**Mobile vending robot: product brief**

**Who needs it, and why**
- We run unattended sales for shops and stations, and we build and repair our own machines.
- Fixed machines miss the crowd. We need a vending machine on wheels that staff drive to a busy spot, by wired controller or mobile network, and leave there to sell.

**What it sells**
- Twelve boxed goods, each up to 130 × 240 × 130 mm, 20 kg in all.
- The buyer chooses, pays without cash and can take only the paid box.
- It carries our payment terminal: 77 × 144 × 32 mm, four M4 threads at 40 × 80 mm.

**Size and mass**
- At most 1,250 long, 700 wide and 1,200 mm high, doors shut, wheels at any angle. It must pass shop doors, and staff must see over it.
- At most 150 kg empty, for our vans' tail lifts.

**Duty**
- 6 km/h; ramps of 1 in 12; lips of 20 mm.
- A 50 mm kerb hit at 1 m/s must not disable it.
- Turns round between walls 5 m apart.
- Stays up when someone leans on it with 200 N, 1 m above the ground.
- An eight-hour day on one charge.
- Outdoors in rain: IP54.

**Safety and faults**
- Emergency stops on two sides. Only staff can restart it.
- With dead electronics, staff can still push it and hand over any paid box.

**Volume and cost**
- 20 a year.
- Parts and labour up to €15,000 each; one-off tooling up to €10,000 in total.

**Who makes it**
- Our workshop cuts, folds, welds, machines, prints and paints. Regular suppliers mould, cast, forge, extrude, thermoform, cut rubber and foam, and assemble circuit boards.

## Design

**1. Loads from the street**

I size for 150 kg plus 20 kg of goods: 1,668 N, or about 417 N a wheel. A 50 mm kerb at 1 m/s must absorb 0.5 × 170 × 1² = 85 J. Over an assumed 40 mm of tyre squeeze and climb, that is about 2.1 kN on the front axle. This estimate needs a test.

**2. Twelve boxes inside the size limits**

Each cell has a 141 × 161 mm opening, at pitches of 175 and 174 mm. Four columns by three rows gives a robot 1,136 mm long and 1,074 mm high. A fourth row would make it 1,248 mm high. Six columns in two rows would make it about 1,486 mm long. Both break the brief.

**3. Pay on one side, collect on the other**

The cells open to the right. Their locks need access from behind, so the left side must open for service anyway. I make that side one large door and put the showcase, keys, display and terminal on it. Between rack and door frame, 172 mm remains for electronics. With everything on one face, the back would still need its own door. The price is that the buyer walks round the robot; a lit pull shows which flap to open.

**4. Steered wheels, not skidding or castors**

- Skid steering: turning on the spot takes about 0.7 × 1,668 N × 0.385 m = 450 N m. Across a 490 mm track that is 917 N a side, or 69 N m at each of four driven wheels. It also grinds the tyres.
- Castors: a 300 mm wheel with 60 mm trail sweeps a 420 mm circle. Two side by side need 840 mm.
- Chosen: two steered front wheels and two driven rear wheels, 770 mm apart. At 30° inside and 24° outside, the outer front corner runs on a radius of about 2.05 m.

**5. Four wheels on the ground without springs**

The front axle is a 40 × 40 × 3 mm steel beam that rocks 5° each way on a central pin. That takes up about 43 mm of height difference across the track. Rubber buffers end the travel. If one wheel takes the whole 2.1 kN, its half of the beam sees 2.1 kN × 245 mm = 515 N m. Beside the pivot hole, the tube's top and bottom walls alone would reach about 320 MPa, more than S235 bears. The beam is S355, and a 4 mm plate welded over each of these walls brings the stress down to about 138 MPa. On its 60 mm arm the same blow turns the knuckle with 126 N m. A plain 5 mm fork in S235 would pass yield at half of that. Mine is S355, with a 4 mm rib closing each side. The ribs stand 40 mm apart, so each takes 3.15 kN; over half of 28.6 mm that is 45 N m, or about 133 MPa in a rib with its half of the web. The 20 mm stub axles are 42CrMo4: even 2.1 kN on one wheel, 34 mm out, gives 91 MPa.

**6. Steering that gives way before it breaks**

Turning at a standstill takes about 0.7 × 834 N × 25 mm = 15 N m at the kingpins, with the 25 mm friction radius assumed. The 55 and 70 mm arms reduce it to about 11.5 N m at the motor, which is rated at 20. Its worm holds the angle without a brake. A built-in clutch slips at 25 N m, equal to 25 × 70/55 / 0.06 = 530 N on one tyre, and spares the worm. The sensor reads the output shaft, so a slip loses no angle. The motor stands on the beam, so rocking does not steer. For a dead robot, the motor's shaft comes out at the front as an 8 mm hexagon, in line with a hole in the nose. Staff press a stop, so that the motor can't start, and turn the shaft with a crank that they keep with the keys. From straight to full lock takes 36.5/360 × 300 = 30 turns.

**7. Rear drive**

On a 1 in 12 ramp the weight pulls back with 138 N, and rolling drag at 3% adds 50 N. That is 14 N m a wheel. A 200 W, 3,000 rpm motor with a 28:1 gearbox gives 15 N m and 6.1 km/h. Its 2 N m brake holds 56 N m at the wheel before gear losses; one wheel alone would need 21. A keyed freewheel on each gearbox lets staff push a dead robot, and the crank steers it. Its lever hangs behind a locked hatch.

**8. One flap for one payment**

Each cell has a 3 mm aluminium flap with a spring hinge and a motor-driven deadbolt. The flap laps 5.5 mm over its opening and hides the bolt. The bolt needs no power to stay thrown. Twelve pull rods behind the service door draw the bolts by hand when electronics fail.

**9. Light above, heavy below**

The 11 kg battery lies between the axles in a steel frame. Cabinet, rack and door are aluminium: roughly 42 kg of it would weigh 122 kg in steel at the same thickness and take the robot past 150 kg. The cabinet frame is 25 × 25 × 3 mm tube under 2 mm sheet.

The service door weighs about 12.5 kg. On the ramp it pulls with 123 N × 0.083 × 0.47 m = 4.8 N m. Three friction hinges hold 6 N m.

**10. Processes for 20 a year**

The €10,000 tooling limit rules out injection moulds for covers as long as 1,055 mm.
- **Covers:** vacuum-formed ABS. One form serves both skirts and another serves nose and tail; roof cap and white frame take one each. Walls need draft and wide blends.
- **Sheet parts:** laser-cut and folded. Tabs and slots place the rack's parts for welding.
- **Frames:** sawn tube, welded. The cabinet's panel holes are drilled afterwards, so weld distortion does not move them.
- **Hubs, pins, rims:** turned. Both rim halves are alike, and one barrel serves all three front pivots.
- **Hatch, socket box, key cross:** printed in PA12.

**11. Bought parts**

Gearmotors, foam-filled tyres, 6004 bearings, bronze bushes, rod ends, battery, controllers, locks, hinges, cameras, sonars, lamps, fan, computer, router, terminal and steering crank.

**12. Cables**

- Motor leads enter the battery bay through membrane grommets.
- Power, data and stop leads rise through one grommet into the cabinet.
- Lock leads cross the cells in tubes, out of the buyer's reach.
- A loop beside the hinges feeds the door.
- The stops open the contactor, cut the drive torque and apply the brakes. Restart needs the reset button behind the locked hatch.

**13. Assembly**

1. Weld the frames, axle beam and knuckles; coat the steel frame, the beam and the knuckles.
2. Fit steering, front axle, rear gearmotors and wheels.
3. Fit bay seals, battery and drive electronics.
4. Fit deck and lower covers.
5. Bolt on the cabinet; fit front panels, roof cap and rear panel.
6. Slide in the rack, complete with locks and flaps, and wire it.
7. Hang the door, set its strike and test every cell.

For service, the door opens onto computer, router and vending board. The battery comes out to the left, after both skirts, the strap screws and one electronics plate.

**14. Check against the brief**

- **Size:** met. 1,136 × 610 × 1,074 mm, and about 680 mm wide at full lock, against 1,250 × 700 × 1,200.
- **Mass:** to be tested. My estimate is 120 kg, but the parts drawn add up to about 138.
- **Goods:** met for fit. A box 130 mm wide and 240 deep enters a 141 mm opening and a 300 mm deep cell. A 130 mm high box has 4.5 mm below the lock bar. At 1.7 kg a box, the shelf sees 16 N × 175 mm / 8 / 90 mm³ = 4 MPa, which it bears easily. Each cell has its own lock, so only the paid one opens; how well it resists force is to be tested.
- **Terminal:** met. Its 77 × 144 mm fits a recess of 110 × 243, with four M4 screws at 40 × 80.
- **Remote driving:** not shown. The model has a socket for the wired controller, and a 4G router, computer and cameras. The control software, with a stop when a link fails, must be written and tried before release.
- **Speed and ramp:** to be tested. The loaded tyre's squash may use up the 0.1 km/h in hand, and the ramp takes 14 of the 15 N m. If either falls short, it needs a faster or stronger gearmotor.
- **20 mm lip:** to be tested. From rest it takes about 36 N m a wheel against a peak of 40, and wet ground may not grip. The remedy would be more torque, or tyres that grip better in the wet.
- **50 mm kerb:** to be tested. With the whole 2.1 kN on one wheel, beam and knuckles see about 138 and 133 MPa, against a yield of 355. But 2.1 kN is a mean, and these sums leave out the kerb's upward push. The beam would yield at about 2.1 × 355/138 = 5.4 kN, so the peak force on one wheel must be measured and stay well below that, and the sums redone with the upward push.
- **Turning:** met. 2 × 2.05 = 4.1 m, between walls 5 m apart.
- **Leaning:** to be tested. With the centre of mass estimated 410 mm up, the empty robot tips at about 1,177 N × 209 mm / 1,000 mm = 246 N. It starts to rock on its front pivot at about 155 N, so at 200 N it leans on a buffer. If that swing tips it, the rocking range must shrink.
- **Eight hours:** to be tested. 1,024 Wh against an estimated 90 W × 8 h = 720 Wh.
- **IP54:** to be tested. It relies on foam seals, roof plugs, filtered vents and sealant in the seams.
- **Stops, manual release:** met. One stop is on the rear and one on the right, the reset is behind the locked hatch, and each lock has its own pull rod.
- **Pushing when dead:** met on level ground. The freewheels let it roll against about 50 N of drag, and the crank sets the front wheels, which the worm would otherwise hold at their last angle. On a slope it still lacks a brake, as below.
- **Cost:** not costed. Before release, parts and labour must be priced against €15,000, and tooling, with its four forms, against €10,000. Formed covers, folded sheet, repeated parts and bought drives serve it.

Two dangers I can't accept: about 200 N down on the open service door's edge may tip the empty robot, so staff must not lean there. A wheeled leg must drop from that edge as the door opens. With both freewheels released it has no brakes, so staff must hold it on a slope. Releasing the freewheels must bring in a brake on the rear wheels that grips unless its handle is held. To stop a rolling robot and not just hold it, the brake needs twice 138 N × 0.15 m, or 41 N m in all.

The model that follows lacks leg and brake, and each holds up its release. Both must be tried on a 1 in 12 ramp, and all that is added weighed and priced: 150 − 138 leaves 12 kg.

design.py (build123d, millimetres) builds the pieces and their assembly, and ends with product, the parts list, where each made piece names the folder of its shop programs. Its other words: bodies: what moves as one, the first standing still; joins: how the copies of a body hold; joints: a tree, each at 0 in the pose drawn; stops: copies that meet at the end of a range; loops: pins that close a linkage; couples: gears, screws, belts and cables; followers: pushed along until they touch; rolls: how it runs on the floor; cables: drawn only; order: each copy with the way it comes from, and how far; show: about six seconds of the product at work; along: threaded on before the wire is fixed; carries: the load of its use; yearly: how many are made in a year; spec: the ratings, loads, sizes and flows of such a product; drives: what moves each axis; tools: tool points with their payload; unit: two parts of one bought reducer or screw. Part 1 of 5:

FILE: design.py
"""Mobile vending robot: a cabinet of twelve locked cells behind a showcase, on a steered four-wheel base.

The white end (-x) is the front. The buyer chooses and pays on the left side (-y), at the showcase and the control column,
and takes the goods from a self-closing flap on the right side. The left side is also the service door, which only the key opens.
"""
import functools
import math

from build123d import *


X, Y, Z = (1, 0, 0), (0, 1, 0), (0, 0, 1)
NX, NY, NZ = (-1, 0, 0), (0, -1, 0), (0, 0, -1)
SIDES = (-1, 1)  # left and right, or front and rear
UP = (Align.CENTER, Align.CENTER, Align.MIN)
CUT = Mode.SUBTRACT
PITCH = {3: 0.5, 4: 0.7, 5: 0.8, 6: 1, 8: 1.25, 12: 1.75, 16: 2}  # ISO coarse
TAP_DRILL = {3: 2.5, 4: 3.3, 5: 4.2, 6: 5, 8: 6.8}
CLEAR = {3: 3.4, 4: 4.5, 5: 5.5, 6: 6.6, 8: 9}  # ISO 273 medium
LOOSE = {4: 5.5, 5: 6.6, 8: 11}  # where a pattern of holes spans a welded frame
CLINCH = {4: (5.4, 7.9), 5: (6.4, 8.7)}  # self-clinching nuts: hole and body
RIVET_NUT = {4: (6, 7, 5.5, 10), 5: (7, 8, 6.5, 12)}  # with a small countersunk head: hole, head, neck and length
SUNK_HEAD = {4: 9, 5: 11.2}  # ISO 10642
LOCK_FLATS = {12: 10.6, 19: 16}  # cam locks
SHEET = 2  # all folded panels
PLATE = 5  # all loaded brackets
TUBE = 25  # both frames

# ---- Wheels
TYRE_D, TYRE_W, TREAD_BLOCKS = 300, 90, 60
SIDEWALL_RIBS, RIB_R = [(90, 39), (123, 44)], 2  # radius and height of the two rings on each sidewall
AXLE_Z = TYRE_D / 2
FRONT_X, WHEELBASE, TRACK = -410, 770, 490
REAR_X = FRONT_X + WHEELBASE
RIM_D, RIM_HALF, RIM_WEB = 155, 37, 5
BEAD_D, RIM_WIDTH = 127, 63.5  # the 2.50 x 5 rim of a 4.10/3.50-5 tyre
RIM_WELL_D, CAP_SEAT = 104, 35
HUB_D, HUB_FLANGE_D, HUB_FLANGE, HUB_IN, HUB_OUT, HUB_PCD = 52, 90, 10, -27, 22, 72
CAP_D, CAP_RING, CAP_BOSS_D, CAP_TOP, CAP_PCD, SPOKES = 126, 40, 38, 60, 116, 5
CAP_SLOT_W, CAP_SLOT_DEEP, CAP_SLOT_ARC = 4.5, 2, 40
CAP_WINDOW = [(23, 12), (33, 5), (50, -29), (50, 37), (31, 57), (23, 56)]  # radius and angle of each corner
CAP_WINDOW_R = 3.2
SHAFT_D, BEARING_D, BEARING_W, SPACER_D, SPACER_L = 20, 42, 12, 26, 7  # bearing 6004-2RS
BEAD_STRETCH, BEAD_SQUEEZE = 0.4, 1.5  # a side: the wheel screws draw the flanges onto the beads, which then hold about 150 N m
BEARING_SEAT = BEARING_D - 0.02  # N7, since the outer ring turns
KEY_W, KEY_L, KEY_TOP = 6, 28, 12.8  # DIN 6885

# ---- Front axle and steering
BEAM, BEAM_WALL, KINGPIN_Y = 40, 3, 185
BEAM_END = KINGPIN_Y - 7
BEAM_PLATE_T, BEAM_PLATE_HALF = 4, 45  # over and under the pivot hole, between the legs of the motor bridge
PIN_D, BARREL_D, BARREL_L, BUSH_D, BUSH_FLANGE, THRUST = 16, 32, 49, 22, 3, 1
SHIM = 1  # chosen from 0 to 2 for each fork as folded or welded, to leave 0.2 of end play
PIN_KEY, PIN_KEY_DEEP, PIN_KEY_DRILL = 8, 6, 7  # the hexagon socket that holds a pin or stub axle while its nut is turned
FORK = BARREL_L + 2 * BUSH_FLANGE + THRUST + SHIM + 0.2  # between the cheeks of a knuckle, and between the frame's lugs
FORK_OUT = FORK / 2 + PLATE
KNUCKLE_W, KNUCKLE_WEB, KNUCKLE_ARM = 44, 21, 70
FORK_RIB_T, FORK_RIB_FOOT = 4, 7  # the ribs clear the barrel and, at full lock, the end of the beam
CENTRE_ARM, CENTRE_SPREAD, CENTRE_T, STEER_SHAFT = 55, 13, 20, 18  # Ackermann: 30 degrees inside, 24 outside
STEER_SHOULDER, STEER_RANGE, ROCK_RANGE = 24, 36.5, 5
BALL_W, ROD_END_L, BALL_WASHER, BALL_HOLE = 12, 36, 1.6, 8.4  # rod end M8
BALL_OUT = BALL_W / 2 + BALL_WASHER
BALL_Z = AXLE_Z + FORK_OUT + BALL_OUT
TIE_CENTRES = math.hypot(KNUCKLE_ARM - CENTRE_ARM, KINGPIN_Y - CENTRE_SPREAD)
TIE_L, TIE_THREAD = 128, 24
BRIDGE_W, BRIDGE_HALF, BRIDGE_TOP, STEER_CASE_H = 50, 55, 85, 50  # its legs stop the centre arm at 38 degrees
STEER_SLIP = 25  # N m: the gearmotor's clutch gives way when a wheel strikes a kerb, and spares the worm
STEER_HOLES = [(x * 16, y * 30) for x in SIDES for y in SIDES]
HAND_HEX, HAND_HEX_L, CRANK_HOLE = 8, 15, 40  # the motor's shaft end for a crank, and the hole in the nose, which leaves room for the beam's rocking
BUFFER_H = 9

# ---- Rear drive
GEARBOX_Y, GEARBOX_HALF, GEARBOX_TOP, WORM_Z, GEAR_RATIO = 145, 45, 85, 41, 28
MOTOR_D, MOTOR_L, BRAKE_L, ENCODER_L = 80, 80, 32, 15
GEARBOX_HOLES = [(x * 20, y * 25) for x in SIDES for y in SIDES]
MOTOR_BEAM_W, MOTOR_BEAM_HALF, MOTOR_BEAM_H = 95, 190, 45
SPINDLE_Z, SPINDLE_STUB, SPINDLE_KEY, SPINDLE_HEAD = 65, 8, 8, 9  # the freewheel spindle on the back of each gearbox, with a head for a triangular key 8
SHROUD_D, SHROUD_BORE, SHROUD_L = 22, 14, 14  # keeps fingers and pliers off that head
LEVER_L, LEVER_SHANK, LEVER_STOW = 45, 36, (82, 18)  # the one lever that fits it hangs behind the locked hatch

# ---- Base
HALF_L, HALF_W, DECK_TOP, DECK_T, DECK_EDGE, CORNER = 568, 302, 376, 3, 347, 40
DECK_UNDER = DECK_TOP - DECK_T
FLOOR_CLEAR = 90
WALL, TRIM = 3, 0.3  # formed covers, and the gap at their trimmed edges
SKIRT = dict(half=200, lean=4.5, radius=50, depth=60, reach=HALF_L - CORNER - TRIM)
NOSE = dict(half=102, lean=2, radius=40, depth=CORNER - TRIM, reach=HALF_W - CORNER - TRIM)
FLARE, EDGE_ROUND = 28, 12
RAIL_Y, RAIL_L, TUBE_WALL = 65, 1100, 2
LOW_RAIL_Z, CROSS_Z = FLOOR_CLEAR + TUBE / 2, DECK_UNDER - TUBE / 2
TOP_RAIL_Z = CROSS_Z - TUBE
POST_L = TOP_RAIL_Z - LOW_RAIL_Z - TUBE
END_POST_X = (RAIL_L - TUBE) / 2
POST_XS = [-END_POST_X, -215, REAR_X - (MOTOR_BEAM_W + TUBE) / 2, REAR_X + (MOTOR_BEAM_W + TUBE) / 2, END_POST_X]
CROSS_XS, CROSS_L = (-470, 0, 470), 476
MOUNT_YS, DECK_SCREW_YS, MOUNT_H = (-140, 220), (-190, 150), 8
BOSS_D, BOSS_SPIGOT, BOSS_HOLE = 20, 14, 25
TRAY_HALF, TRAY_SIDE, TRAY_Z, TRAY_TOP = 176, 262, FLOOR_CLEAR + TUBE, 372
TRAY_FLOOR = TRAY_Z + SHEET
TRAY_EAR = [(TRAY_SIDE, 325), (277, 340), (297, 358), (297, TRAY_TOP), (TRAY_SIDE, TRAY_TOP)]  # y, z: follows the flare of the skirt
BAY_SEAL, BAY_SEAL_IN = [(276.5, TRAY_FLOOR), (276.5, 322), (281, 332), (300.5, 355), (300.5, 374)], (245, 355)  # y, z: its lip reaches 1.5 into skirt and deck
FOOT_SEAL, FOOT_SEAL_W, FOOT_SEAL_END = (360, 601, 48.5), 20, 250  # its outline, which reaches 1.5 into the skirt
DECK_SEAL, DECK_SEAL_Y = (376, 6), 297  # from one bay seal to the other; it reaches 1 into the skirt
GROMMET_HOLE, GLAND_HOLE = 30, 12.3
THREE_WAYS, FOUR_WAYS = [(0, 6, 7), (-5, -1, 4), (5, -4, 4)], [(4.5, 3, 7), (-4.5, 3, 7), (3, -6, 3), (-3, -6, 3)]  # across, up and size: where cables pierce a grommet
TRAY_PORTS = [(-1, 0, 330), (1, 0, 330), (1, -GEARBOX_Y, 305), (1, GEARBOX_Y, 305)]  # wall, y, z
RISER = (100, -110)  # where the cables rise into the cabinet
RING_T = 12  # foam between deck and cabinet, squeezed by a third
BLOCK_L, BLOCK_H, BLOCK_BACK, INSERT_D, INSERT_L = 40, 13, 8, 5, 8  # glued inside the covers
BAND_REACH, FOOT_REACH = 6, 26  # from the cover to the screw: those of the band stand clear of the cabinet
BAND_X, BAND_Y, FOOT_X, FOOT_Y = (half - WALL - reach for reach in (BAND_REACH, FOOT_REACH) for half in (HALF_L, HALF_W))
WING_BLOCK_XS, SKIRT_BLOCK_XS, NOSE_BLOCK_YS = (-403, -250, 250, 480), (-90, 90), (-170, 170)
CORNER_SCREW = (HALF_L - 22, HALF_W - 22)
REFLECTOR_R, LENS_SEAMS, LENS_SEAM = 25, (3, 16.5), 1  # the grooves above and below its lens, from the deck down
LAMP_Y, LAMP_Z, LAMP_W, LAMP_H, LAMP_SCREWS = 120, 304, 18, 42, 12
LAMP_BAR_X, LAMP_BAR_T = END_POST_X - TUBE / 2, 3
HATCH_W, HATCH_H, HATCH_Z, HATCH_LOCK_X = 220, 78, 321, -96
HATCH_PIN_X, HATCH_KNUCKLE, SOCKET_DEEP, SOCKET_XS, RESET_X = 106, 7, 44, (-45, 45), 0
HATCH_RANGE = 180  # it lies flat on the skirt while a cable is plugged in
ISOLATOR_X, ISOLATOR_Z, ISOLATOR_SCREWS = (POST_XS[3] + END_POST_X) / 2, 262, 25
BATTERY, BATTERY_PAD, STRAP_XS, STRAP_W, STRAP_FOOT = (300, 180, 175), 3, (-80, 80), 30, 108
BATTERY_TOP, BATTERY_POSTS = TRAY_FLOOR + BATTERY_PAD + BATTERY[2], (120, 20)
EAR = 6  # from the end of a module to its screw
# Bought modules on the tray: middle (x, y) and size
DRIVE_CONTROLLER = ((92, 190), (130, 110, 35))
STEERING_CONTROLLER = ((-115, 152), (70, 55, 25))
CONTACTOR = ((-25, 150), (50, 45, 65))
FUSE = ((-110, 222), (80, 50, 30))
TRAY_MODULES = [DRIVE_CONTROLLER, STEERING_CONTROLLER, CONTACTOR, FUSE]
# On a plate that is unscrewed and lifted aside when the battery is drawn out to the left
CARRIER, CARRIER_SCREWS, CARRIER_TOP = ((0, -188), (336, 124)), [(s * 50, -241) for s in SIDES], TRAY_FLOOR + SHEET
CONVERTER = ((-115, -170), (74, 74, 32))
SAFETY_RELAY = ((0, -180), (50, 90, 30))
BASE_BOARD = ((105, -190), (120, 80))
# The keyed sockets of each board: place on the board and number of pins
BASE_PLUGS = {"supply": (-42, 31, 2), "relay": (-25, 31, 4), "drive bus": (-7, 31, 3), "cabinet bus": (9, 31, 3), "left brake": (28, 31, 2), "right brake": (41, 31, 2),
              "controller": (-38, -31, 5), **{f"lamp {k + 1}": (2 + 13 * k, -31, 2) for k in range(4)}}
VENDING_PLUGS = {**{f"latch {k + 1}": (15.5 * (5.5 - k), -41, 4) for k in range(12)}, "door switch": (-88, 41, 2), "left sonar": (-74, 41, 3), "right sonar": (-58, 41, 3), "router": (-43, 41, 2), "fan": (-28, 41, 2),
                 "base bus": (-6, 41, 3), "computer bus": (9, 41, 3), "computer": (36, 41, 2), "door": (57, 41, 4), "supply": (82, 41, 2)}
DOOR_PLUGS = {"enter key": (-35, -26, 2), "left key": (-24, -26, 2), "down key": (-13, -26, 2), "up key": (-2, -26, 2), "right key": (9, -26, 2), "supply": (29, -26, 4),
              "lights": (-30, 26, 3), "display": (-8, 26, 4), "terminal": (26, 26, 4)}
BOARD_T, BOARD_INSET, STANDOFF_L, STANDOFF_D = 2, 5, 10, 4.2

# ---- Cabinet
HEIGHT, CAB_BOTTOM, CAB_TOP = 1070, DECK_TOP + MOUNT_H, 968
CAB_FRONT, CAB_REAR, CAB_HALF = -547, 533, 286
FRAME_X, FRAME_Y = (CAB_FRONT + 2 * SHEET, CAB_REAR - SHEET), (-190, CAB_HALF - SHEET)  # outside of the tubes
FRAME_Z, FRAME_WALL = (CAB_BOTTOM + SHEET, CAB_TOP - SHEET), 3
FRAME_MID = tuple(sum(pair) / 2 for pair in (FRAME_X, FRAME_Y, FRAME_Z))
FRAME_L, FRAME_CROSS_L, FRAME_POST_L = FRAME_X[1] - FRAME_X[0], FRAME_Y[1] - FRAME_Y[0] - 2 * TUBE, FRAME_Z[1] - FRAME_Z[0] - 2 * TUBE
TUBE_XS, TUBE_YS, TUBE_ZS = ((a + TUBE / 2, b - TUBE / 2) for a, b in (FRAME_X, FRAME_Y, FRAME_Z))
RAIL_HOLES = (-375, -125, 125, 375)
HINGE_ZS, HINGE_STUDS = [FRAME_MID[2] + k * 200 for k in (-1, 0, 1)], 20
POST_HOLE_ZS = [z + s * HINGE_STUDS for z in HINGE_ZS for s in SIDES]
STUD_L, NUT_ACCESS = 12, 13  # hinges and rear panel stand on studs, whose nuts are reached only from inside
PANEL_SCREW_ZS = [FRAME_MID[2] + z for z in (-232, -80, 80, 232)]
WHITE_FRONT, WHITE_BACK, COVER_R = -555, -413, 12
WHITE_HALF, WHITE_W, WHITE_Z = 304, 107, (382, CAB_TOP + 1, 1074)  # at its back: foot, underside of the beam, top
COVER_DRAFT = 3  # the walls of white frame and roof cap are all but square, and their rims curl in where these are trimmed
WHITE_POSTS = [(-250, 520), (-250, 900), (-200, 1018), (200, 1018)]  # y, z
CAP_X, CAP_HALF = (-407, 557), 302
BEARER_XS, BEARER_WALL, CAP_POST_YS, COVER_POST_D = (-330, 70, 470), 2, (-270, -60, 235), 20  # tubes across the roof carry the cap out over the door
CAP_POSTS, POST_ACCESS, PLUG_LIP = [(x, y) for x in BEARER_XS for y in CAP_POST_YS], 12, 14
ROOF_PLUGS = [(x, y) for x, y in CAP_POSTS if y > FRAME_Y[0]]  # shut every access hole that leads into the cabinet
ANTENNA, ANTENNA_STUD = (-150, -110), 15  # on the roof sheet, under the plastic cap
STRIP_TOP, SONAR_Y, SONAR_Z, FRONT_CAMERA_Z = 456, 130, 422, 426
PANEL_HOLE, SONAR_HOLE = 22.3, 18.3  # IEC 60947-5-1 panel hole; M18 sensor
REAR_CAMERA, REAR_STOP, SPEAKER, FAN = (40, 890), (-80, 880), (-80, 760), (-80, 560)  # y, z on the rear panel
SIDE_CAMERA, SIDE_STOP, INLET = (-335, 915), (-335, 820), (-335, 480)  # x, z on the right panel
SPEAKER_PITCH, FAN_PITCH, FAN_T, GUARD_T = 63, 71.5, 25, 5
GRILLE, GRILLE_T, GRILLE_SEAT, MAT_D, MAT_T = 90, 14, 2, 78, 5  # louvres and a filter mat outside both air openings
CUP_D, CUP_DEEP = 100, 16  # keeps the side stop button within the deck's outline
SEAL_W, SEAL_T = 8, 6
GASKET_T, GASKET_GAP = 3, 2  # foam, as cut and as squeezed
FRONT_PLAY, FLOOR_LIP = 0.5, 20

# ---- Door
DOOR_X, DOOR_Z, DOOR_BACK = (-400, CAB_REAR), (386, 962), -196
HINGE_LEAF, HINGE_KNUCKLE, DOOR_RANGE = 3, 12, 100
HINGE_AXIS = (CAB_REAR + HINGE_KNUCKLE / 2, -193)
HINGE_REACH = TUBE_YS[0] - HINGE_AXIS[1]
HINGE_RIB_T, HINGE_RIB_CLEAR = 3, 16  # the rib behind the top hinge, and from its end to the door's cable
STAY_AT, STAY_L, STAY_W, STAY_T, STAY_LIFT = (240, -228), 472, 30, 4, 2  # under the door; at the stop it pulls 199 from the hinges
STAY_BUSH, STAY_PIN, STAY_PIN_HEAD, STAY_ACCESS = 16, 10, 16, 16
DOOR_SWITCH, SWITCH_TRAVEL = (330, 560), 10  # x, z on the fascia
SHOW_X, SHOW_Z, FIELD_W, FIELD_H, COLUMNS, ROWS, SHOW_DEEP = -375, 486, 160, 152, 4, 3, 70
SHOW_W, SHOW_H = COLUMNS * FIELD_W, ROWS * FIELD_H
SHOW_MID = (SHOW_X + SHOW_W / 2, SHOW_Z + SHOW_H / 2)
SHOW_FLANGE, SHOW_MARGIN = 21, 14
SHOW_SCREWS = [(s * (SHOW_W / 2 + 13), z) for s in SIDES for z in (-200, 0, 200)]
FIELD_SCREWS = [((i + 0.5) * FIELD_W - SHOW_W / 2, (j + 0.5) * FIELD_H - SHOW_H / 2) for j in range(ROWS) for i in range(COLUMNS)]
CROSS_SPAN, CROSS_ARM = 84, 28
WINDOW_W, WINDOW_H, WINDOW_T, TAPE_T = 684, 496, 4, 1
WINDOW_SCREWS = [(i * 331, j * 237) for i in (-1, 0, 1) for j in (-1, 0, 1) if i or j]
WINDOW_BUSH, FIELD_BUSH, PANE_FLANGE = (8, 13), (6, 10), 1  # shank and flange of the bushes that take the screws' force past the panes
PANE_LIFT, PANE_PLAY = 0.2, 1.5  # under a bush's flange and round its shank: room for a pane to grow in the sun
RECESS_X, RECESS_Z, RECESS_DEEP = 423, 719, 18
TERMINAL_AT, TERMINAL = (484, 800), (77, 144, 32)
TERMINAL_SCREWS = [(x * 20, z * 40) for x in SIDES for z in SIDES]
DISPLAY_AT, DISPLAY, DISPLAY_PLATE, TRIM_T = (352, 807), (64, 110), (94, 144), 1.5
DISPLAY_STUDS = [(x * 39, z * 63) for x in SIDES for z in SIDES]
KEYS_AT, KEY_PLATE, KEY_SIZE, KEY_STEP, ROUND_KEY, KEY_TRAVEL = (405, 599), (214, 198), 40, 50, (-72, 63), 2
ARROW_KEYS = [(0, KEY_STEP), (KEY_STEP, 0), (0, -KEY_STEP), (-KEY_STEP, 0)]
KEY_CROSS_SCREWS = [(-13, -13), (13, 13)]
LOCK_AT, LOCK_L, LOCK_CAM, LOCK_CAM_T = (-380, 422), 20, 45, 4
CAM_Y, CAM_SWEEP = LOCK_L + 0.1 + LOCK_CAM_T / 2 - CAB_HALF, (-10, 44)  # the middle of the cam, and the height that it sweeps
STRIKE_T, STRIKE_SET, STRIKE_SCREWS = 3, 1.5, (-16, 50)  # set in slots to squeeze the seal
DOOR_SCREW_XS, DOOR_SCREW_Y = (-300, -50, 200, 440), DOOR_BACK - 12
DOOR_BOARD = ((400, 720), (100, 70))
DOOR_FLOOR_Z, BACK_SEAL_W, SEAM_GAP = 469, 12, 0.5  # the floor of the door's dry room, the seal behind it, and the gap of a welded corner
LOOP_X, LOOP_ZS, LOOP_BOW = 474, (440, 910), 45  # the cable to the door hangs beside the hinges, from the frame up to the door
LOOP_WINDOW, FASCIA_OPEN = ((418, 497), (420, 930)), ((-388, 278), (412, 937))

# ---- Rack of twelve cells. It is welded to the right panel and opens to that side; its own x runs from the rear to the front.
RACK_X, RACK_Z, CELL_W, CELL_H, RACK_DEEP, RACK_T = 450, FRAME_Z[0] + TUBE, 175, 174, 300, 1.5
RACK_W, RACK_H, RACK_MARGIN, SLOT = COLUMNS * CELL_W, ROWS * CELL_H + RACK_T, 10, RACK_T + 0.2
RACK_BACK = FRAME_Y[1] - RACK_DEEP - SHEET
RACK_CROSS_XS, RACK_SCREW_Y = (-220, 250), RACK_BACK - 20
MOUTH_X, MOUTH_Z, MOUTH_R = (29, 170), (1, 162), 3  # the opening of a cell in the panel
DIVIDER_TAB, KEEPER_TAB, TAB_PLAY = 30, 10, 0.2  # tabs in slots place dividers and keepers before they are welded
FLAP_T, FLAP_LAP = 3, 5.5  # a flap laps over its opening all round and hides the bolt
FLAP_RANGES = (186.5, 183.1, 183.1, 183.1)  # by column: a flap folds right back and lies on the rear corner or on its neighbour, so nothing can pry its hinge
PULL_AT, PULL, PULL_FLANGE, PULL_BEAD, PULL_DEEP = (130, 128), (36, 50), 4, 3, 10  # the flush pull: its middle in a cell, and its opening in the flap
FLAP_HINGE_X, FLAP_HINGE_L, FLAP_LEAF, FLAP_KNUCKLE, FLAP_SCREWS = 21, 100, 5, 9, (13, 40)
FLAP_FOOT, RIVET_HOLE = 6, 4.1  # the fixed leaf, on two stainless blind rivets 4 x 12
FLAP_HINGE_OUT = GASKET_GAP + FLAP_T + FLAP_LEAF  # from the panel's face to the pin
LATCH, LATCH_X, LATCH_Z, BOLT, BOLT_TRAVEL, BOLT_NOSE = (42, 20, 22), 133, 149, 8, 12, 3  # the case, and its middle in a cell
LATCH_SCREWS, LATCH_SET = [(s * 15, -7.5) for s in SIDES], 1.5  # a lock is set along its bolt in slots, so far each way
RELEASE_AT, RELEASE_D, RELEASE_DEEP, RELEASE_TRAVEL = (-15, 4), 7, (7, 17), 6  # the plunger in the back of a lock that draws its bolt without power
ROD_D, ROD_L, ROD_GRIP, ROD_BEND, ROD_THREAD = 4, 305, 20, 6, 8  # pulls that plunger from behind the service door
BAR_Y, BAR_H, BAR_T, BAR_SHOULDER, LEAD_TUBE = 30, 26, 5, 4, 16
KEEPER_X, KEEPER_H, KEEPER_WINDOW = 160, 22, (10, 14)  # 3 clear of the drawn bolt's tip, and 3 above and below the thrown bolt
VENDING_BOARD = ((55, 650), (210, 100))  # x, z and size on the back of the rack, which faces the service door
COMPUTER = ((130, 490), (150, 100, 40))
ROUTER = ((-150, 490), (100, 70, 28))
GOODS = (130, 240, 130)


# ---------------------------------------------------------------- Features that many pieces use
def at(point, z=Z, x=None):
    """A place at point, with its own z along z."""
    return Plane(origin=point, z_dir=z, x_dir=x).location


def block(xs, ys, zs, mode=Mode.ADD):
    with Locations((sum(xs) / 2, sum(ys) / 2, sum(zs) / 2)):
        Box(abs(xs[1] - xs[0]), abs(ys[1] - ys[0]), abs(zs[1] - zs[0]), mode=mode)


def rounds(d, length, points, way=Z, mode=Mode.ADD):
    """Round bars that start at the points."""
    with Locations(*[at(p, way) for p in points]):
        Cylinder(d / 2, length, align=UP, mode=mode)


def holes(d, depth, points, way=Z):
    rounds(d, depth, points, way, CUT)


def drilled(d, depth, points, way):
    """Blind holes that end in the drill's point."""
    holes(d, depth, points, way)
    with Locations(*[at(Vector(p) + Vector(way) * depth, way) for p in points]):
        Cone(d / 2, 0, 0.3 * d, align=UP, mode=CUT)


def sunk_holes(d, head, depth, points, way=NZ):
    """For countersunk screws and flush rivet nuts."""
    with Locations(*[at(p, -Vector(way)) for p in points]):
        CounterSinkHole(d / 2, head / 2, depth, counter_sink_angle=90)


def lock_hole(plane, d, middle):
    """With two flats, so that the barrel can't turn."""
    with BuildSketch(plane) as hole:
        with Locations(middle):
            Circle(d / 2 + 0.15)
            Rectangle(2 * d, LOCK_FLATS[d] + 0.3, mode=Mode.INTERSECT)
    return hole.sketch


def outline(plane, *points, radius=0):
    with BuildSketch(plane) as sketch:
        Polygon(*points, align=None)
        if radius:
            fillet(sketch.vertices(), radius)
    return sketch.sketch


def turned(*points):
    """A half section, as (radius, z)."""
    return outline(Plane.XZ, *points)


def rounded(plane, width, height, radius, *middles):
    with BuildSketch(plane) as sketch:
        with Locations(*(middles or [(0, 0)])):
            RectangleRounded(width, height, radius)
    return sketch.sketch


def hexagon(across_flats, z=0):
    with BuildSketch(Plane.XY.offset(z)) as sketch:
        RegularPolygon(across_flats / 2, 6, major_radius=False)
    return sketch.sketch


def bent(plane, t, *points):
    """The section of a folded sheet: the points follow one face, the metal lies on their left, the inner radius is t."""
    face = [Vector(p) for p in points]
    normals = [(b - a).normalized().rotate(Axis.Z, 90) for a, b in zip(face, face[1:])]
    corners = list(zip(face[1:], normals, normals[1:]))
    other = [face[0] + normals[0] * t, *[p + (m + n) * (t / (1 + m.dot(n))) for p, m, n in corners], face[-1] + normals[-1] * t]
    with BuildSketch(plane) as sketch:
        Polygon(*[(p.X, p.Y) for p in face + other[::-1]], align=None)
        for (p, m, n), q in zip(corners, other[1:]):
            outer, inner = (p, q) if m.cross(n).Z > 0 else (q, p)
            fillet(sketch.vertices().sort_by_distance(inner)[0], t)
            fillet(sketch.vertices().sort_by_distance(outer)[0], 2 * t)
    return sketch.sketch


def tube_section(plane, size, wall, radius):
    with BuildSketch(plane) as sketch:
        RectangleRounded(size, size, radius)
        if radius > wall:
            RectangleRounded(size - 2 * wall, size - 2 * wall, radius - wall, mode=CUT)
        else:
            Rectangle(size - 2 * wall, size - 2 * wall, mode=CUT)
    return sketch.sketch


def triangle(plane, height):
    """Of a triangular key, with its corners rounded."""
    with BuildSketch(plane) as sketch:
        RegularPolygon(2 * (height + 1) / 3, 3)
        fillet(sketch.vertices(), 1)
    return sketch.sketch


def side_plane(y):
    """The plane at y whose sketch coordinates are x and z."""
    return Plane.XZ.offset(-y)


def polar(radius, angle):
    return radius * math.cos(math.radians(angle)), radius * math.sin(math.radians(angle))


def ring_of(d, count, z, start=0):
    return [(*polar(d / 2, start + 360 * k / count), z) for k in range(count)]


def ears(module):
    """Where the two screws of a module stand."""
    (u, v), size = module
    return [(u + s * (size[0] / 2 + EAR), v) for s in SIDES]


def board_holes(board):
    (u, v), (length, width) = board
    return [(u + i * (length / 2 - BOARD_INSET), v + j * (width / 2 - BOARD_INSET)) for i in SIDES for j in SIDES]


def square_of(middle, pitch):
    return [(middle[0] + i * pitch / 2, middle[1] + j * pitch / 2) for i in SIDES for j in SIDES]


def around(middle, offsets):
    return [(middle[0] + u, middle[1] + v) for u, v in offsets]


# ---------------------------------------------------------------- Base frame
VENT_D, STEEL_TUBE_R, ALU_TUBE_R = 4, 3, 1
PILOT = 3.4  # for tapping screws 4.2 in plastic
BUFFER_HOLES = [(FRONT_X, 0, TUBE / 2)]
LUG_TONGUE = (2 * RAIL_Y - TUBE - TAB_PLAY, TUBE)  # leads the front axle's thrust at a kerb into the sides of the rails


def make_rail():
    with BuildPart() as rail:
        extrude(tube_section(Plane.YZ, TUBE, TUBE_WALL, STEEL_TUBE_R), RAIL_L / 2, both=True)
        sunk_holes(*RIVET_NUT[5][:2], TUBE_WALL, BUFFER_HOLES)  # takes a buffer in the lower rails, and stays open in the upper ones
    return rail.part


def make_post():
    with BuildPart() as post:
        extrude(tube_section(Plane.XY, TUBE, TUBE_WALL, STEEL_TUBE_R), POST_L / 2, both=True)
        holes(VENT_D, TUBE_WALL, [(TUBE / 2, 0, 30 - POST_L / 2)], NX)
    return post.part


DECK_NUT_HOLES = [(0, y, TUBE / 2) for y in DECK_SCREW_YS]


def make_cross_tube():
    with BuildPart() as tube:
        extrude(tube_section(Plane.XZ, TUBE, TUBE_WALL, STEEL_TUBE_R), CROSS_L / 2, both=True)
        holes(BOSS_SPIGOT, TUBE, [(0, y, TUBE / 2) for y in MOUNT_YS], NZ)
        sunk_holes(*RIVET_NUT[5][:2], TUBE_WALL, DECK_NUT_HOLES)
    return tube.part


BOSS_H, BOSS_THREAD = DECK_T + MOUNT_H, 19


def make_mount_boss():
    spigot, core = BOSS_SPIGOT / 2 - 0.1, TAP_DRILL[8] / 2
    with BuildPart() as boss:
        revolve(turned((core, -TUBE), (spigot - 0.5, -TUBE), (spigot, 0.5 - TUBE), (spigot, 0), (BOSS_D / 2, 0), (BOSS_D / 2, BOSS_H - 1), (BOSS_D / 2 - 1, BOSS_H), (core, BOSS_H)), Axis.Z)
        holes(8, BOSS_THREAD, [(0, 0, BOSS_H)], NZ)  # tapped
    return boss.part


def make_pivot_lug(hole):
    """Stands across the lower rails and reaches down between them; it is welded on both faces, along their tops and down their inner sides. The origin is on the rocking axis."""
    foot, half = TRAY_Z - AXLE_Z, RAIL_Y + TUBE / 2 - STEEL_TUBE_R
    with BuildPart() as lug:
        with BuildSketch() as shape:
            Polygon((-half, foot), (half, foot), (half, foot + 10), (18, 20), (-18, 20), (-half, foot + 10), align=None)
            fillet(shape.vertices().filter_by_position(Axis.Y, foot + 1, 21), 8)
            with Locations((0, foot)):
                Rectangle(*LUG_TONGUE, align=(Align.CENTER, Align.MAX))
            fillet([v for v in shape.vertices() if abs(abs(v.X) - LUG_TONGUE[0] / 2) < 1e-6], PLATE / 2)
            Circle(hole / 2, mode=CUT)
        extrude(amount=PLATE)
    return lug.part


def make_front_lug():
    return make_pivot_lug(12.5)


def make_rear_lug():
    return make_pivot_lug(PIN_D)


def make_motor_beam():
    half = MOTOR_BEAM_W / 2
    with BuildPart() as beam:
        extrude(bent(Plane.XZ, PLATE, (-half, MOTOR_BEAM_H), (-half, 0), (half, 0), (half, MOTOR_BEAM_H)), MOTOR_BEAM_HALF, both=True)
        holes(CLEAR[8], PLATE, [(x, s * GEARBOX_Y + y, 0) for s in SIDES for x, y in GEARBOX_HOLES])
        holes(30, PLATE, [(0, 0, 0)])  # drain
    return beam.part


TRAY_SCREWS = [p for module in TRAY_MODULES for p in ears(module)] + CARRIER_SCREWS
CARRIER_STUDS = ears(CONVERTER) + ears(SAFETY_RELAY)
STRAP_SCREWS = [(x, s * STRAP_FOOT) for x in STRAP_XS for s in SIDES]


def bulkhead_x(z):
    return TRAY_HALF + (z - TRAY_Z) * math.tan(math.radians(SKIRT["lean"]))


PORTS = [at((wall * bulkhead_x(z), y, z), Vector(wall, 0, 0).rotate(Axis.Y, wall * SKIRT["lean"]), (0, wall, 0)) for wall, y, z in TRAY_PORTS]


BULKHEADS = [Plane((wall * TRAY_HALF, 0, TRAY_Z), x_dir=(0, wall, 0), z_dir=Vector(wall, 0, 0).rotate(Axis.Y, wall * SKIRT["lean"])) for wall in SIDES]


def up_bulkhead(z):
    return (z - TRAY_Z) / math.cos(math.radians(SKIRT["lean"]))


def make_tray():
    """Floor and both bulkheads of the battery bay; they lean with the skirts, which lap over them."""
    top = bulkhead_x(TRAY_TOP)
    with BuildPart() as tray:
        extrude(bent(Plane.XZ, SHEET, (-top, TRAY_TOP), (-TRAY_HALF, TRAY_Z), (TRAY_HALF, TRAY_Z), (top, TRAY_TOP)), TRAY_SIDE, both=True)
        extrude(rounded(Plane.XY.offset(TRAY_Z), 2 * TRAY_HALF - 12, 2 * (HALF_W - WALL - 1), 45), SHEET)  # tongues that reach the skirts
        for face in BULKHEADS:
            for s in SIDES:
                extrude(outline(face, *[(s * y, up_bulkhead(z)) for y, z in TRAY_EAR]), SHEET, dir=-face.z_dir)
                extrude(rounded(face, TUBE + 0.8, TUBE + 0.8, 2, (s * RAIL_Y, up_bulkhead(TOP_RAIL_Z) + 0.2)), SHEET, dir=-face.z_dir, mode=CUT)  # the rail lies in it and is welded all round
        with Locations(*PORTS):
            Cylinder(GROMMET_HOLE / 2, 4 * SHEET, mode=CUT)
        holes(CLEAR[4], SHEET, [(x, s * FOOT_Y, TRAY_Z) for x in SKIRT_BLOCK_XS for s in SIDES])
        holes(CLINCH[4][0], SHEET, [(*p, TRAY_Z) for p in TRAY_SCREWS])
        holes(CLINCH[5][0], SHEET, [(*p, TRAY_Z) for p in STRAP_SCREWS])
    return tray.part


def make_bay_seal():
    """Stuck inside a bulkhead, it shuts out the spray of the wheels; a slit under each of its feet drains the bay."""
    half = [BAY_SEAL_IN, (BAY_SEAL_IN[0], BAY_SEAL[0][1]), *BAY_SEAL]
    with BuildPart() as seal:
        extrude(outline(Plane.XY, *[(s * y, up_bulkhead(z)) for s in SIDES for y, z in half[::s]], radius=2), SEAL_T, dir=Z)
    return seal.part


def make_foot_seal():
    """Stuck under a tongue of the tray, it closes the gap to the skirt."""
    length, width, radius = FOOT_SEAL
    with BuildPart() as seal:
        with BuildSketch():
            RectangleRounded(length, width, radius)
            RectangleRounded(length - 2 * FOOT_SEAL_W, width - 2 * FOOT_SEAL_W, radius - FOOT_SEAL_W, mode=CUT)
            with Locations((0, width / 2)):
                Rectangle(2 * length, width - 2 * FOOT_SEAL_END, mode=Mode.INTERSECT)
        extrude(amount=SEAL_T)
    return seal.part


def make_carrier():
    with BuildPart() as carrier:
        extrude(rounded(Plane.XY, *CARRIER[1], 5, CARRIER[0]), SHEET)
        holes(CLEAR[4], SHEET, [(*p, 0) for p in CARRIER_SCREWS])
        holes(4, SHEET, [(*p, 0) for p in CARRIER_STUDS])  # flush studs
        holes(STANDOFF_D, SHEET, [(*p, 0) for p in board_holes(BASE_BOARD)])
    return carrier.part


def make_end_tie():
    """Joins the lower rails at each end and carries the foot of the nose or the tail; the origin is its screw."""
    with BuildPart() as tie:
        extrude(rounded(Plane.XY, 44, 2 * RAIL_Y - TUBE, 2), PLATE)
        holes(CLEAR[4], PLATE, [(0, 0, 0)])
    return tie.part


LAMP_HOLES = [(s * LAMP_Y, k * LAMP_SCREWS) for s in SIDES for k in SIDES]


def make_lamp_bar():
    with BuildPart() as bar:
        extrude(rounded(Plane.XY, 2 * LAMP_Y + LAMP_W, LAMP_H - 6, 8), LAMP_BAR_T)
        holes(CLEAR[3], LAMP_BAR_T, [(*p, 0) for p in LAMP_HOLES])
        holes(7, LAMP_BAR_T, [(s * LAMP_Y, 0, 0) for s in SIDES])
    return bar.part


def make_isolator_plate():
    with BuildPart() as plate:
        extrude(rounded(Plane.XY, END_POST_X - POST_XS[3] - TUBE, 42, 1.5), PLATE)
        holes(31, PLATE, [(0, 0, 0)])
        holes(4, PLATE, [(s * ISOLATOR_SCREWS, 0, 0) for s in SIDES])  # tapped
    return plate.part


STRAP_END, STRAP_H = STRAP_FOOT + 9, BATTERY_PAD + BATTERY[2] - SHEET


def make_battery_strap():
    side = BATTERY[1] / 2
    with BuildPart() as strap:
        extrude(bent(Plane.YZ, SHEET, (-STRAP_END, 0), (-side, 0), (-side, STRAP_H), (side, STRAP_H), (side, 0), (STRAP_END, 0)), STRAP_W / 2, both=True)
        holes(CLEAR[5], SHEET, [(0, s * STRAP_FOOT, 0) for s in SIDES])
    return strap.part


def make_battery_pad():
    with BuildPart() as pad:
        extrude(rounded(Plane.XY, BATTERY[0] - 4, BATTERY[1] - 4, 8), BATTERY_PAD)
    return pad.part


# ---------------------------------------------------------------- Front axle
def make_beam():
    with BuildPart() as beam:
        extrude(tube_section(Plane.XZ, BEAM, BEAM_WALL, 4), BEAM_END, both=True)
        holes(BARREL_D + 0.2, BEAM, [(0, s * KINGPIN_Y, -BEAM / 2) for s in SIDES])  # coped for the kingpin barrels
        holes(BARREL_D + 0.2, BEAM, [(-BEAM / 2, 0, 0)], X)
    return beam.part


def make_beam_plate():
    """Welded over the pivot hole, where only the beam's top and bottom walls are left to take a kerb's blow; another lies under it."""
    with BuildPart() as plate:
        block((-BEAM / 2, BEAM / 2), (-BEAM_PLATE_HALF, BEAM_PLATE_HALF), (0, BEAM_PLATE_T))
    return plate.part


def make_barrel():
    """Takes two bushes: the same for both kingpins and the rocking pivot."""
    inner, outer, end = BUSH_D / 2, BARREL_D / 2, BARREL_L / 2
    with BuildPart() as barrel:
        revolve(turned((inner + 0.5, -end), (outer - 0.5, -end), (outer, 0.5 - end), (outer, end - 0.5), (outer - 0.5, end), (inner + 0.5, end), (inner, end - 0.5), (inner, 0.5 - end)), Axis.Z)
    return barrel.part


PIN_ROOT = 0.8  # the run-out under the head stays outside the cheek
PIN_SHANK, PIN_THREAD, PIN_HEAD = FORK + PLATE + PIN_ROOT + 0.2, 23, 10


def key_socket(z):
    """Drilled and broached into an end face that looks up."""
    drilled(PIN_KEY, PIN_KEY_DRILL, [(0, 0, z)], NZ)
    extrude(hexagon(PIN_KEY, z), -PIN_KEY_DEEP, mode=CUT)


def pin_section():
    r, top = PIN_D / 2 - 0.02, PIN_SHANK + PIN_HEAD
    return turned((0, -PIN_THREAD), (4.8, -PIN_THREAD), (6, 1.2 - PIN_THREAD), (6, 0), (r - 0.4, 0), (r, 0.4), (r, PIN_SHANK - PIN_ROOT), (r + PIN_ROOT, PIN_SHANK), (12, PIN_SHANK), (12, top - 1), (11, top), (0, top))


def make_pivot_pin():
    """The origin is the shoulder that the nut draws against the far cheek; the head stands clear of the near one."""
    with BuildPart() as pin:
        revolve(pin_section(), Axis.Z)
        key_socket(PIN_SHANK + PIN_HEAD)
    return pin.part


def make_motor_bridge():
    with BuildPart() as bridge:
        extrude(bent(Plane.YZ, PLATE, (BRIDGE_HALF, BEAM / 2), (BRIDGE_HALF, BRIDGE_TOP), (-BRIDGE_HALF, BRIDGE_TOP), (-BRIDGE_HALF, BEAM / 2)), BRIDGE_W / 2, both=True)
        holes(STEER_SHOULDER + 4, PLATE, [(0, 0, BRIDGE_TOP)], NZ)
        holes(CLEAR[6], PLATE, [(*p, BRIDGE_TOP) for p in STEER_HOLES], NZ)
    return bridge.part


def make_right_knuckle():
    """A folded fork with the steering arm on its upper cheek; the origin is where kingpin and axle cross."""
    out, half = KNUCKLE_WEB + PLATE, KNUCKLE_W / 2
    with BuildPart() as knuckle:
        extrude(bent(Plane.YZ, PLATE, (0, -FORK_OUT), (out, -FORK_OUT), (out, FORK_OUT), (0, FORK_OUT)), half, both=True)
        with BuildSketch(Plane.XY.offset(-FORK_OUT)):
            Polygon((-half, 0), (-half, -10), (-12, -20), (12, -20), (half, -10), (half, 0), align=None)
        extrude(amount=PLATE)
        with BuildSketch(Plane.XY.offset(FORK / 2)) as cheek:
            Polygon((-half, 0), (-half, -10), (-12, -20), (12, -20), (KNUCKLE_ARM + 13, -11), (KNUCKLE_ARM + 13, 11), (0, 11), align=None)
            fillet(cheek.vertices().group_by(Axis.X)[-1], 9)
        extrude(amount=PLATE)
        holes(PIN_D, PLATE, [(0, 0, FORK / 2)])  # reamed
        holes(12.5, PLATE, [(0, 0, -FORK_OUT)])
        holes(BALL_HOLE, PLATE, [(KNUCKLE_ARM, 0, FORK / 2)])
        holes(SHAFT_D, PLATE, [(0, KNUCKLE_WEB, 0)], Y)  # reamed
    return knuckle.part


def make_knuckle_rib():
    """Closes one side of a knuckle's fork, so that a kerb can't twist its web; the cut corners clear the bends."""
    half, cut = FORK / 2, PLATE + 1
    with BuildPart() as rib:
        extrude(outline(Plane.YZ, (FORK_RIB_FOOT, -half), (KNUCKLE_WEB - cut, -half), (KNUCKLE_WEB, cut - half), (KNUCKLE_WEB, half - cut), (KNUCKLE_WEB - cut, half), (FORK_RIB_FOOT, half)), FORK_RIB_T / 2, both=True)
    return rib.part


def make_left_knuckle():
    with BuildPart() as knuckle:
        add(mirror(make_right_knuckle(), Plane.XZ, mode=Mode.PRIVATE))
    return knuckle.part


AXLE_ROOT = KINGPIN_Y + KNUCKLE_WEB - TRACK / 2  # from the middle of the tyre
AXLE_NECK, AXLE_TIP = HUB_OUT + 2, HUB_OUT + SPACER_L + 22


def axle_section():
    r = SHAFT_D / 2 - 0.005
    return turned((0, AXLE_ROOT - 4), (13, AXLE_ROOT - 4), (14, AXLE_ROOT - 3), (14, AXLE_ROOT), (r, AXLE_ROOT), (r, AXLE_NECK - 0.5), (r - 0.5, AXLE_NECK), (8, AXLE_NECK), (8, AXLE_TIP - 1.4), (6.6, AXLE_TIP), (0, AXLE_TIP))


def make_stub_axle():
    """Passes through the knuckle from inside; its nut clamps knuckle, spacers and inner rings together, while a key holds its tip."""
    with BuildPart() as axle:
        revolve(axle_section(), Axis.Z)
        key_socket(AXLE_TIP)
    return axle.part


def make_spacer(length):
    inner, outer = SHAFT_D / 2 + 0.25, SPACER_D / 2
    with BuildPart() as spacer:
        revolve(turned((inner, 0), (outer - 0.3, 0), (outer, 0.3), (outer, length - 0.3), (outer - 0.3, length), (inner, length)), Axis.Z)
    return spacer.part


def make_axle_spacer():
    return make_spacer(SPACER_L)


def make_bearing_spacer():
    return make_spacer(HUB_OUT - HUB_IN - 2 * BEARING_W)


ARM_HUB, ARM_KEY_TOP, ARM_WASHER = 20, 11.8, 2  # DIN 6885 keyway for an 18 shaft


def make_centre_arm():
    """An end screw draws it against the shoulder of the steering shaft."""
    reach, half = CENTRE_ARM + 12, CENTRE_SPREAD + 12
    with BuildPart() as arm:
        extrude(outline(Plane.XY, (-ARM_HUB, -ARM_HUB), (reach, -half), (reach, half), (-ARM_HUB, ARM_HUB), radius=10), CENTRE_T)
        holes(STEER_SHAFT, CENTRE_T, [(0, 0, 0)])  # reamed
        block((0, ARM_KEY_TOP), (-KEY_W / 2, KEY_W / 2), (0, CENTRE_T), CUT)
        holes(8, CENTRE_T, [(CENTRE_ARM, s * CENTRE_SPREAD, 0) for s in SIDES])  # tapped
    return arm.part


def make_tie_rod():
    with BuildPart() as rod:
        Cylinder(4, TIE_L)
        chamfer(rod.edges().filter_by(GeomType.CIRCLE), 0.5)
    return rod.part


# ---------------------------------------------------------------- Wheels: z points outward from the middle of the tyre
HUB_HOLES = ring_of(HUB_PCD, 6, -RIM_WEB)
CAP_HOLES = ring_of(CAP_PCD, SPOKES, CAP_SEAT, 40)


def hub_outside():
    barrel, flange, back = HUB_D / 2 - 0.03, HUB_FLANGE_D / 2, -RIM_WEB - HUB_FLANGE
    return [(barrel - 1, HUB_IN), (barrel, HUB_IN + 1), (barrel, back), (flange - 0.5, back), (flange, back + 0.5), (flange, -RIM_WEB - 0.5), (flange - 0.5, -RIM_WEB), (barrel, -RIM_WEB), (barrel, HUB_OUT - 1), (barrel - 1, HUB_OUT)]


def make_front_hub():
    seat, land = BEARING_SEAT / 2, BEARING_D / 2 - 2.5
    inside = [(seat + 0.5, HUB_OUT), (seat, HUB_OUT - 0.5), (seat, HUB_OUT - BEARING_W), (land, HUB_OUT - BEARING_W), (land, HUB_IN + BEARING_W), (seat, HUB_IN + BEARING_W), (seat, HUB_IN + 0.5), (seat + 0.5, HUB_IN)]
    with BuildPart() as hub:
        revolve(turned(*hub_outside(), *inside), Axis.Z)
        holes(8, HUB_FLANGE, HUB_HOLES, NZ)  # tapped
    return hub.part


def make_rear_hub():
    bore = SHAFT_D / 2
    with BuildPart() as hub:
        revolve(turned(*hub_outside(), (bore + 0.5, HUB_OUT), (bore, HUB_OUT - 0.5), (bore, HUB_IN + 0.5), (bore + 0.5, HUB_IN)), Axis.Z)
        block((0, KEY_TOP), (-KEY_W / 2, KEY_W / 2), (HUB_IN, HUB_OUT), CUT)
        holes(8, HUB_FLANGE, HUB_HOLES, NZ)  # tapped
    return hub.part


CAP_THREAD, CAP_DRILL = 13, 16


def make_rim_half():
    """Two of these, back to back, grip the tyre's beads."""
    bore, well, bead, lip, recess, flange = HUB_D / 2, RIM_WELL_D / 2, BEAD_D / 2, RIM_D / 2, CAP_D / 2 + 0.5, RIM_WIDTH / 2
    with BuildPart() as rim:
        revolve(turned((bore + 0.5, 0), (bead - 2, 0), (bead, 4), (bead, flange), (lip - 1, flange), (lip, flange + 1), (lip, RIM_HALF - 1), (lip - 1, RIM_HALF),
                       (recess + 1.5, RIM_HALF), (recess, CAP_SEAT + 0.5), (recess, CAP_SEAT), (well, CAP_SEAT), (well, RIM_WEB + 2), (well - 2, RIM_WEB), (bore, RIM_WEB), (bore, 0.5)), Axis.Z)
        holes(CLEAR[8], RIM_WEB, ring_of(HUB_PCD, 6, 0))
        drilled(TAP_DRILL[4], CAP_DRILL, CAP_HOLES, NZ)
        holes(4, CAP_THREAD, CAP_HOLES, NZ)  # tapped
    return rim.part


def cap_window():
    """The opening between two swept spokes."""
    corners = [polar(r, a) for r, a in CAP_WINDOW]
    with BuildSketch() as window:
        with BuildLine():
            Polyline(*corners[3:], *corners[:3])
            RadiusArc(corners[3], corners[2], CAP_WINDOW[2][0])
        make_face()
        fillet(window.vertices(), CAP_WINDOW_R)
    return window.sketch


CAP_SLOT_START = 40 + 180 / SPOKES - CAP_SLOT_ARC / 2


def cap_section():
    ring, boss = CAP_D / 2, CAP_BOSS_D / 2
    return turned((50, CAP_SEAT), (ring - 0.5, CAP_SEAT), (ring, CAP_SEAT + 0.5), (ring, CAP_RING - 0.5), (ring - 0.5, CAP_RING), (53, CAP_RING), (51, CAP_RING + 2), (boss, 53), (boss, CAP_TOP - 2), (boss - 2, CAP_TOP),
                  (10, CAP_TOP), (9, CAP_TOP - 1), (9, 54), (15, 54), (15, 47))


def cap_slot():
    with BuildSketch() as slot:
        SlotArc(Edge.make_circle(CAP_PCD / 2, start_angle=0, end_angle=CAP_SLOT_ARC).rotate(Axis.Z, CAP_SLOT_START), CAP_SLOT_W)
    return slot.sketch


def make_wheel_cap():
    with BuildPart() as cap:
        revolve(cap_section(), Axis.Z)
        for k in range(SPOKES):
            extrude(cap_window().rotate(Axis.Z, 360 * k / SPOKES), CAP_TOP, dir=Z, mode=CUT)
        with BuildSketch(Plane.XY.offset(CAP_RING)):
            with PolarLocations(0, SPOKES):
                add(cap_slot())
        extrude(amount=-CAP_SLOT_DEEP, mode=CUT)
        holes(CLEAR[4], CAP_RING - CAP_SEAT, CAP_HOLES)
    return cap.part


def make_tyre():
    crown, half, bead = TYRE_D / 2, TYRE_W / 2, RIM_WIDTH / 2 + BEAD_SQUEEZE
    seat = BEAD_D / 2 - BEAD_STRETCH
    with BuildPart() as tyre:
        with BuildSketch(Plane.XZ):
            with BuildLine():
                Polyline((RIM_D / 2 + 1, bead), (seat, bead), (seat, -bead), (RIM_D / 2 + 1, -bead))
                for s in SIDES:
                    ThreePointArc((RIM_D / 2 + 1, s * bead), (crown - 36, s * half), (crown - 18, s * (half - 2)))
                    Line((crown - 18, s * (half - 2)), (crown - 16, s * (half - 0.5)))  # the rib where the tread ends
                    ThreePointArc((crown - 16, s * (half - 0.5)), (crown - 8, s * (half - 4)), (crown - 3.5, s * (half - 12)))
                ThreePointArc((crown - 3.5, 12 - half), (crown, 0), (crown - 3.5, half - 12))
            make_face()
            with Locations(*[(crown - 1 - abs(z) / 15, z) for z in (-29, -17, -6, 6, 17, 29)]):
                Rectangle(6, 2.5, mode=CUT)  # grooves round the tread
            with Locations(*[(r, s * z) for r, z in SIDEWALL_RIBS for s in SIDES]):
                Circle(RIB_R)
        revolve(axis=Axis.Z)
        groove = outline(Plane.XZ, (crown - 14, half + 1), (crown - 14, half - 4), (crown - 8, half - 13), (crown - 5, 14), (crown - 5, -14), (crown - 8, 13 - half), (crown - 14, 4 - half), (crown - 14, -half - 1), (crown + 1, -half - 1), (crown + 1, half + 1))
        cutter = extrude(groove, 2, both=True, mode=Mode.PRIVATE)
        with PolarLocations(0, TREAD_BLOCKS, start_angle=180 / TREAD_BLOCKS):
            add(cutter, mode=CUT)  # grooves across the tread
    return tyre.part


# ---------------------------------------------------------------- Deck and formed covers of the base
BAND_SCREWS = [(x, s * BAND_Y) for s in SIDES for x in WING_BLOCK_XS] + [(s * BAND_X, y) for s in SIDES for y in NOSE_BLOCK_YS]
CORNER_SCREWS = [(i * CORNER_SCREW[0], j * CORNER_SCREW[1]) for i, j in ((1, 1), (-1, 1), (-1, -1), (1, -1))]

MOUNTS = [(x, y) for x in CROSS_XS for y in MOUNT_YS]
DECK_SCREWS = [(x, y) for x in CROSS_XS for y in DECK_SCREW_YS]
RISER_HOLE = GROMMET_HOLE + 10


def make_deck():
    with BuildPart() as deck:
        extrude(rounded(Plane.XY, 2 * HALF_L - 2, 2 * HALF_W - 2, 24), DECK_T)
        holes(BOSS_HOLE, DECK_T, [(*p, 0) for p in MOUNTS])
        holes(LOOSE[5], DECK_T, [(*p, 0) for p in DECK_SCREWS])
        holes(CLINCH[5][0], DECK_T, [(*STAY_AT, 0)])
        holes(STAY_ACCESS, DECK_T, [(STAY_AT[0] - STAY_L, STAY_AT[1], 0)])  # the stay's end screw is driven through it, between tyre and bulkhead
        sunk_holes(CLEAR[4], SUNK_HEAD[4], DECK_T, [(*p, DECK_T) for p in BAND_SCREWS])
        holes(4, DECK_T, [(*p, 0) for p in CORNER_SCREWS])  # flush studs
        holes(RISER_HOLE, DECK_T, [(*RISER, 0)])
    return deck.part


def make_deck_seal():
    """Stuck under the deck, it closes the joint with a skirt."""
    with BuildPart() as seal:
        extrude(rounded(Plane.XY, *DECK_SEAL, 1), GASKET_T)
    return seal.part


def make_deck_ring(bore):
    """Keeps the rain on the deck out of a hole in it."""
    with BuildPart() as ring:
        rounds(bore + 25, RING_T, [(0, 0, 0)])
        holes(bore, RING_T, [(0, 0, 0)])
    return ring.part


def make_mount_ring():
    return make_deck_ring(BOSS_HOLE)


def make_riser_ring():
    return make_deck_ring(RISER_HOLE)


def drawn_in(depth, deep, wide, wall):
    """How far a quarter-ellipse edge, deep by wide, lies inside the outline at that depth behind the face; with wall, the same for its inner face."""
    low, high = 0, math.pi / 2
    for _ in range(40):
        a = (low + high) / 2
        slant = math.hypot(wide * math.cos(a), deep * math.sin(a))
        low, high = (a, high) if deep * (1 - math.cos(a)) + wall * wide * math.cos(a) / slant < depth else (low, a)
    return wide * (1 - math.sin(a)) + wall * deep * math.sin(a) / slant


def tee_section(depth, side, under, half, lean, reach, over):
    """A cover seen from outside: a band along the deck's edge that flares into the apron below it."""
    edge, top, foot = DECK_EDGE + under, DECK_UNDER - TRIM + over, FLOOR_CLEAR - over
    waist, hem = (half - side - (DECK_EDGE - z) * math.tan(math.radians(lean)) for z in (edge, foot))
    with BuildSketch(side_plane(depth)) as section:
        Polygon((-reach - over, top), (-reach - over, edge), (-waist, edge), (-hem, foot), (hem, foot), (waist, edge), (reach + over, edge), (reach + over, top), align=None)
        fillet([v for v in section.vertices() if abs(v.Y - edge) < 1e-6 and abs(v.X) < reach], FLARE + (side + under) / 2)
    return section.sketch


def tee_body(half, lean, radius, depth, reach, wall=0, over=0):
    """The solid behind a cover's face (y = 0); with wall, the room inside it, which runs past the trimmed edges by over."""
    depths = [radius - (radius - wall) * math.cos(math.radians(a)) for a in (0, 12, 24, 36, 48, 60, 72, 86)]
    insets = [(drawn_in(d, radius, radius, wall), drawn_in(d, radius, EDGE_ROUND, wall)) for d in depths]
    sections = [tee_section(d, *inset, half, lean, reach, over) for d, inset in zip(depths, insets)]
    draft = (depth + over - depths[-1]) * math.tan(math.radians(3))
    with BuildPart() as body:
        loft(sections)
        loft([sections[-1], tee_section(depth + over, insets[-1][0] - draft, insets[-1][1] - draft, half, lean, reach, over)])
    return body.part


def make_tee_cover(sizes):
    with BuildPart() as cover:
        add(tee_body(**sizes))
        add(tee_body(**sizes, wall=WALL, over=5), mode=CUT)
    return cover.part


def make_right_skirt():
    return make_tee_cover(SKIRT)


def hatch_opening(plane):
    return rounded(plane, HATCH_W, HATCH_H, 3.5, (0, HATCH_Z))


def make_left_skirt():
    with BuildPart() as skirt:
        add(make_tee_cover(SKIRT))
        extrude(hatch_opening(side_plane(-1)), WALL + 1.5, dir=Y, mode=CUT)
    return skirt.part


def make_tail_cover():
    return make_tee_cover(NOSE)


def make_nose_cover():
    """From the same form as the tail, with a hole for the steering crank."""
    with BuildPart() as nose:
        add(make_tee_cover(NOSE))
        holes(CRANK_HOLE, WALL + 1.5, [(-STEER_MOTOR_Y, -1, AXLE_Z + BRIDGE_TOP + STEER_MOTOR_Z)], Y)
    return nose.part


def make_cover_block(reach):
    """The origin is its screw; the glued face is at -y."""
    with BuildPart() as glued:
        block((-BLOCK_L / 2, BLOCK_L / 2), (-reach, BLOCK_BACK), (0, BLOCK_H))
        holes(INSERT_D, BLOCK_H, [(0, 0, 0)])
    return glued.part


def make_band_block():
    return make_cover_block(BAND_REACH)


def make_foot_block():
    return make_cover_block(FOOT_REACH)


def make_corner_reflector():
    """The origin is its stud, under the deck."""
    out, height = HALF_L - CORNER_SCREW[0], DECK_UNDER - DECK_EDGE
    back = out - CORNER + 0.5
    with BuildPart() as reflector:
        with BuildSketch() as plan:
            Polygon((back, back), (out, back), (out, out), (back, out), align=None)
            fillet(plan.vertices().sort_by_distance((out, out))[0], REFLECTOR_R)
        extrude(amount=-height)
        fillet([e for e in reflector.edges().group_by(Axis.Z)[0] if min(e.center().X, e.center().Y) > back + 1], 8)
        with BuildSketch(*[Plane.XY.offset(-z) for z in LENS_SEAMS]):
            Rectangle(2 * CORNER, 2 * CORNER)
            with Locations((out - LENS_SEAM, out - LENS_SEAM)):
                RectangleRounded(2 * CORNER, 2 * CORNER, REFLECTOR_R - LENS_SEAM, align=Align.MAX, mode=CUT)
        extrude(amount=-LENS_SEAM, mode=CUT)
        holes(CLEAR[4], height, [(0, 0, 0)], NZ)
        holes(14, height - 9, [(0, 0, -height)])
    return reflector.part


# The hatch and its box: x and z as on the skirt, from the middle of the opening; y from the skirt's face.
HATCH_PIN = (HATCH_PIN_X, 0)
HATCH_PIN_L, HATCH_LUG, HATCH_LOCK_L = 70, 8, 12


def make_hatch():
    half, knuckle = HATCH_H / 2 - 0.6, HATCH_PIN_L / 2 - HATCH_LUG - 0.4
    left, right = 0.6 - HATCH_W / 2, HATCH_PIN_X - HATCH_KNUCKLE / 2 - 1.5
    with BuildPart() as hatch:
        extrude(rounded(side_plane(0), right - left, 2 * half, 3, ((left + right) / 2, 0)), WALL, dir=Y)
        block((right - 5, HATCH_PIN_X), (0, WALL), (-knuckle, knuckle))
        rounds(HATCH_KNUCKLE, 2 * knuckle, [(*HATCH_PIN, -knuckle)])
        holes(3.4, 2 * knuckle, [(*HATCH_PIN, -knuckle)])
        extrude(lock_hole(side_plane(0), 12, (HATCH_LOCK_X, 0)), WALL, dir=Y, mode=CUT)
    return hatch.part
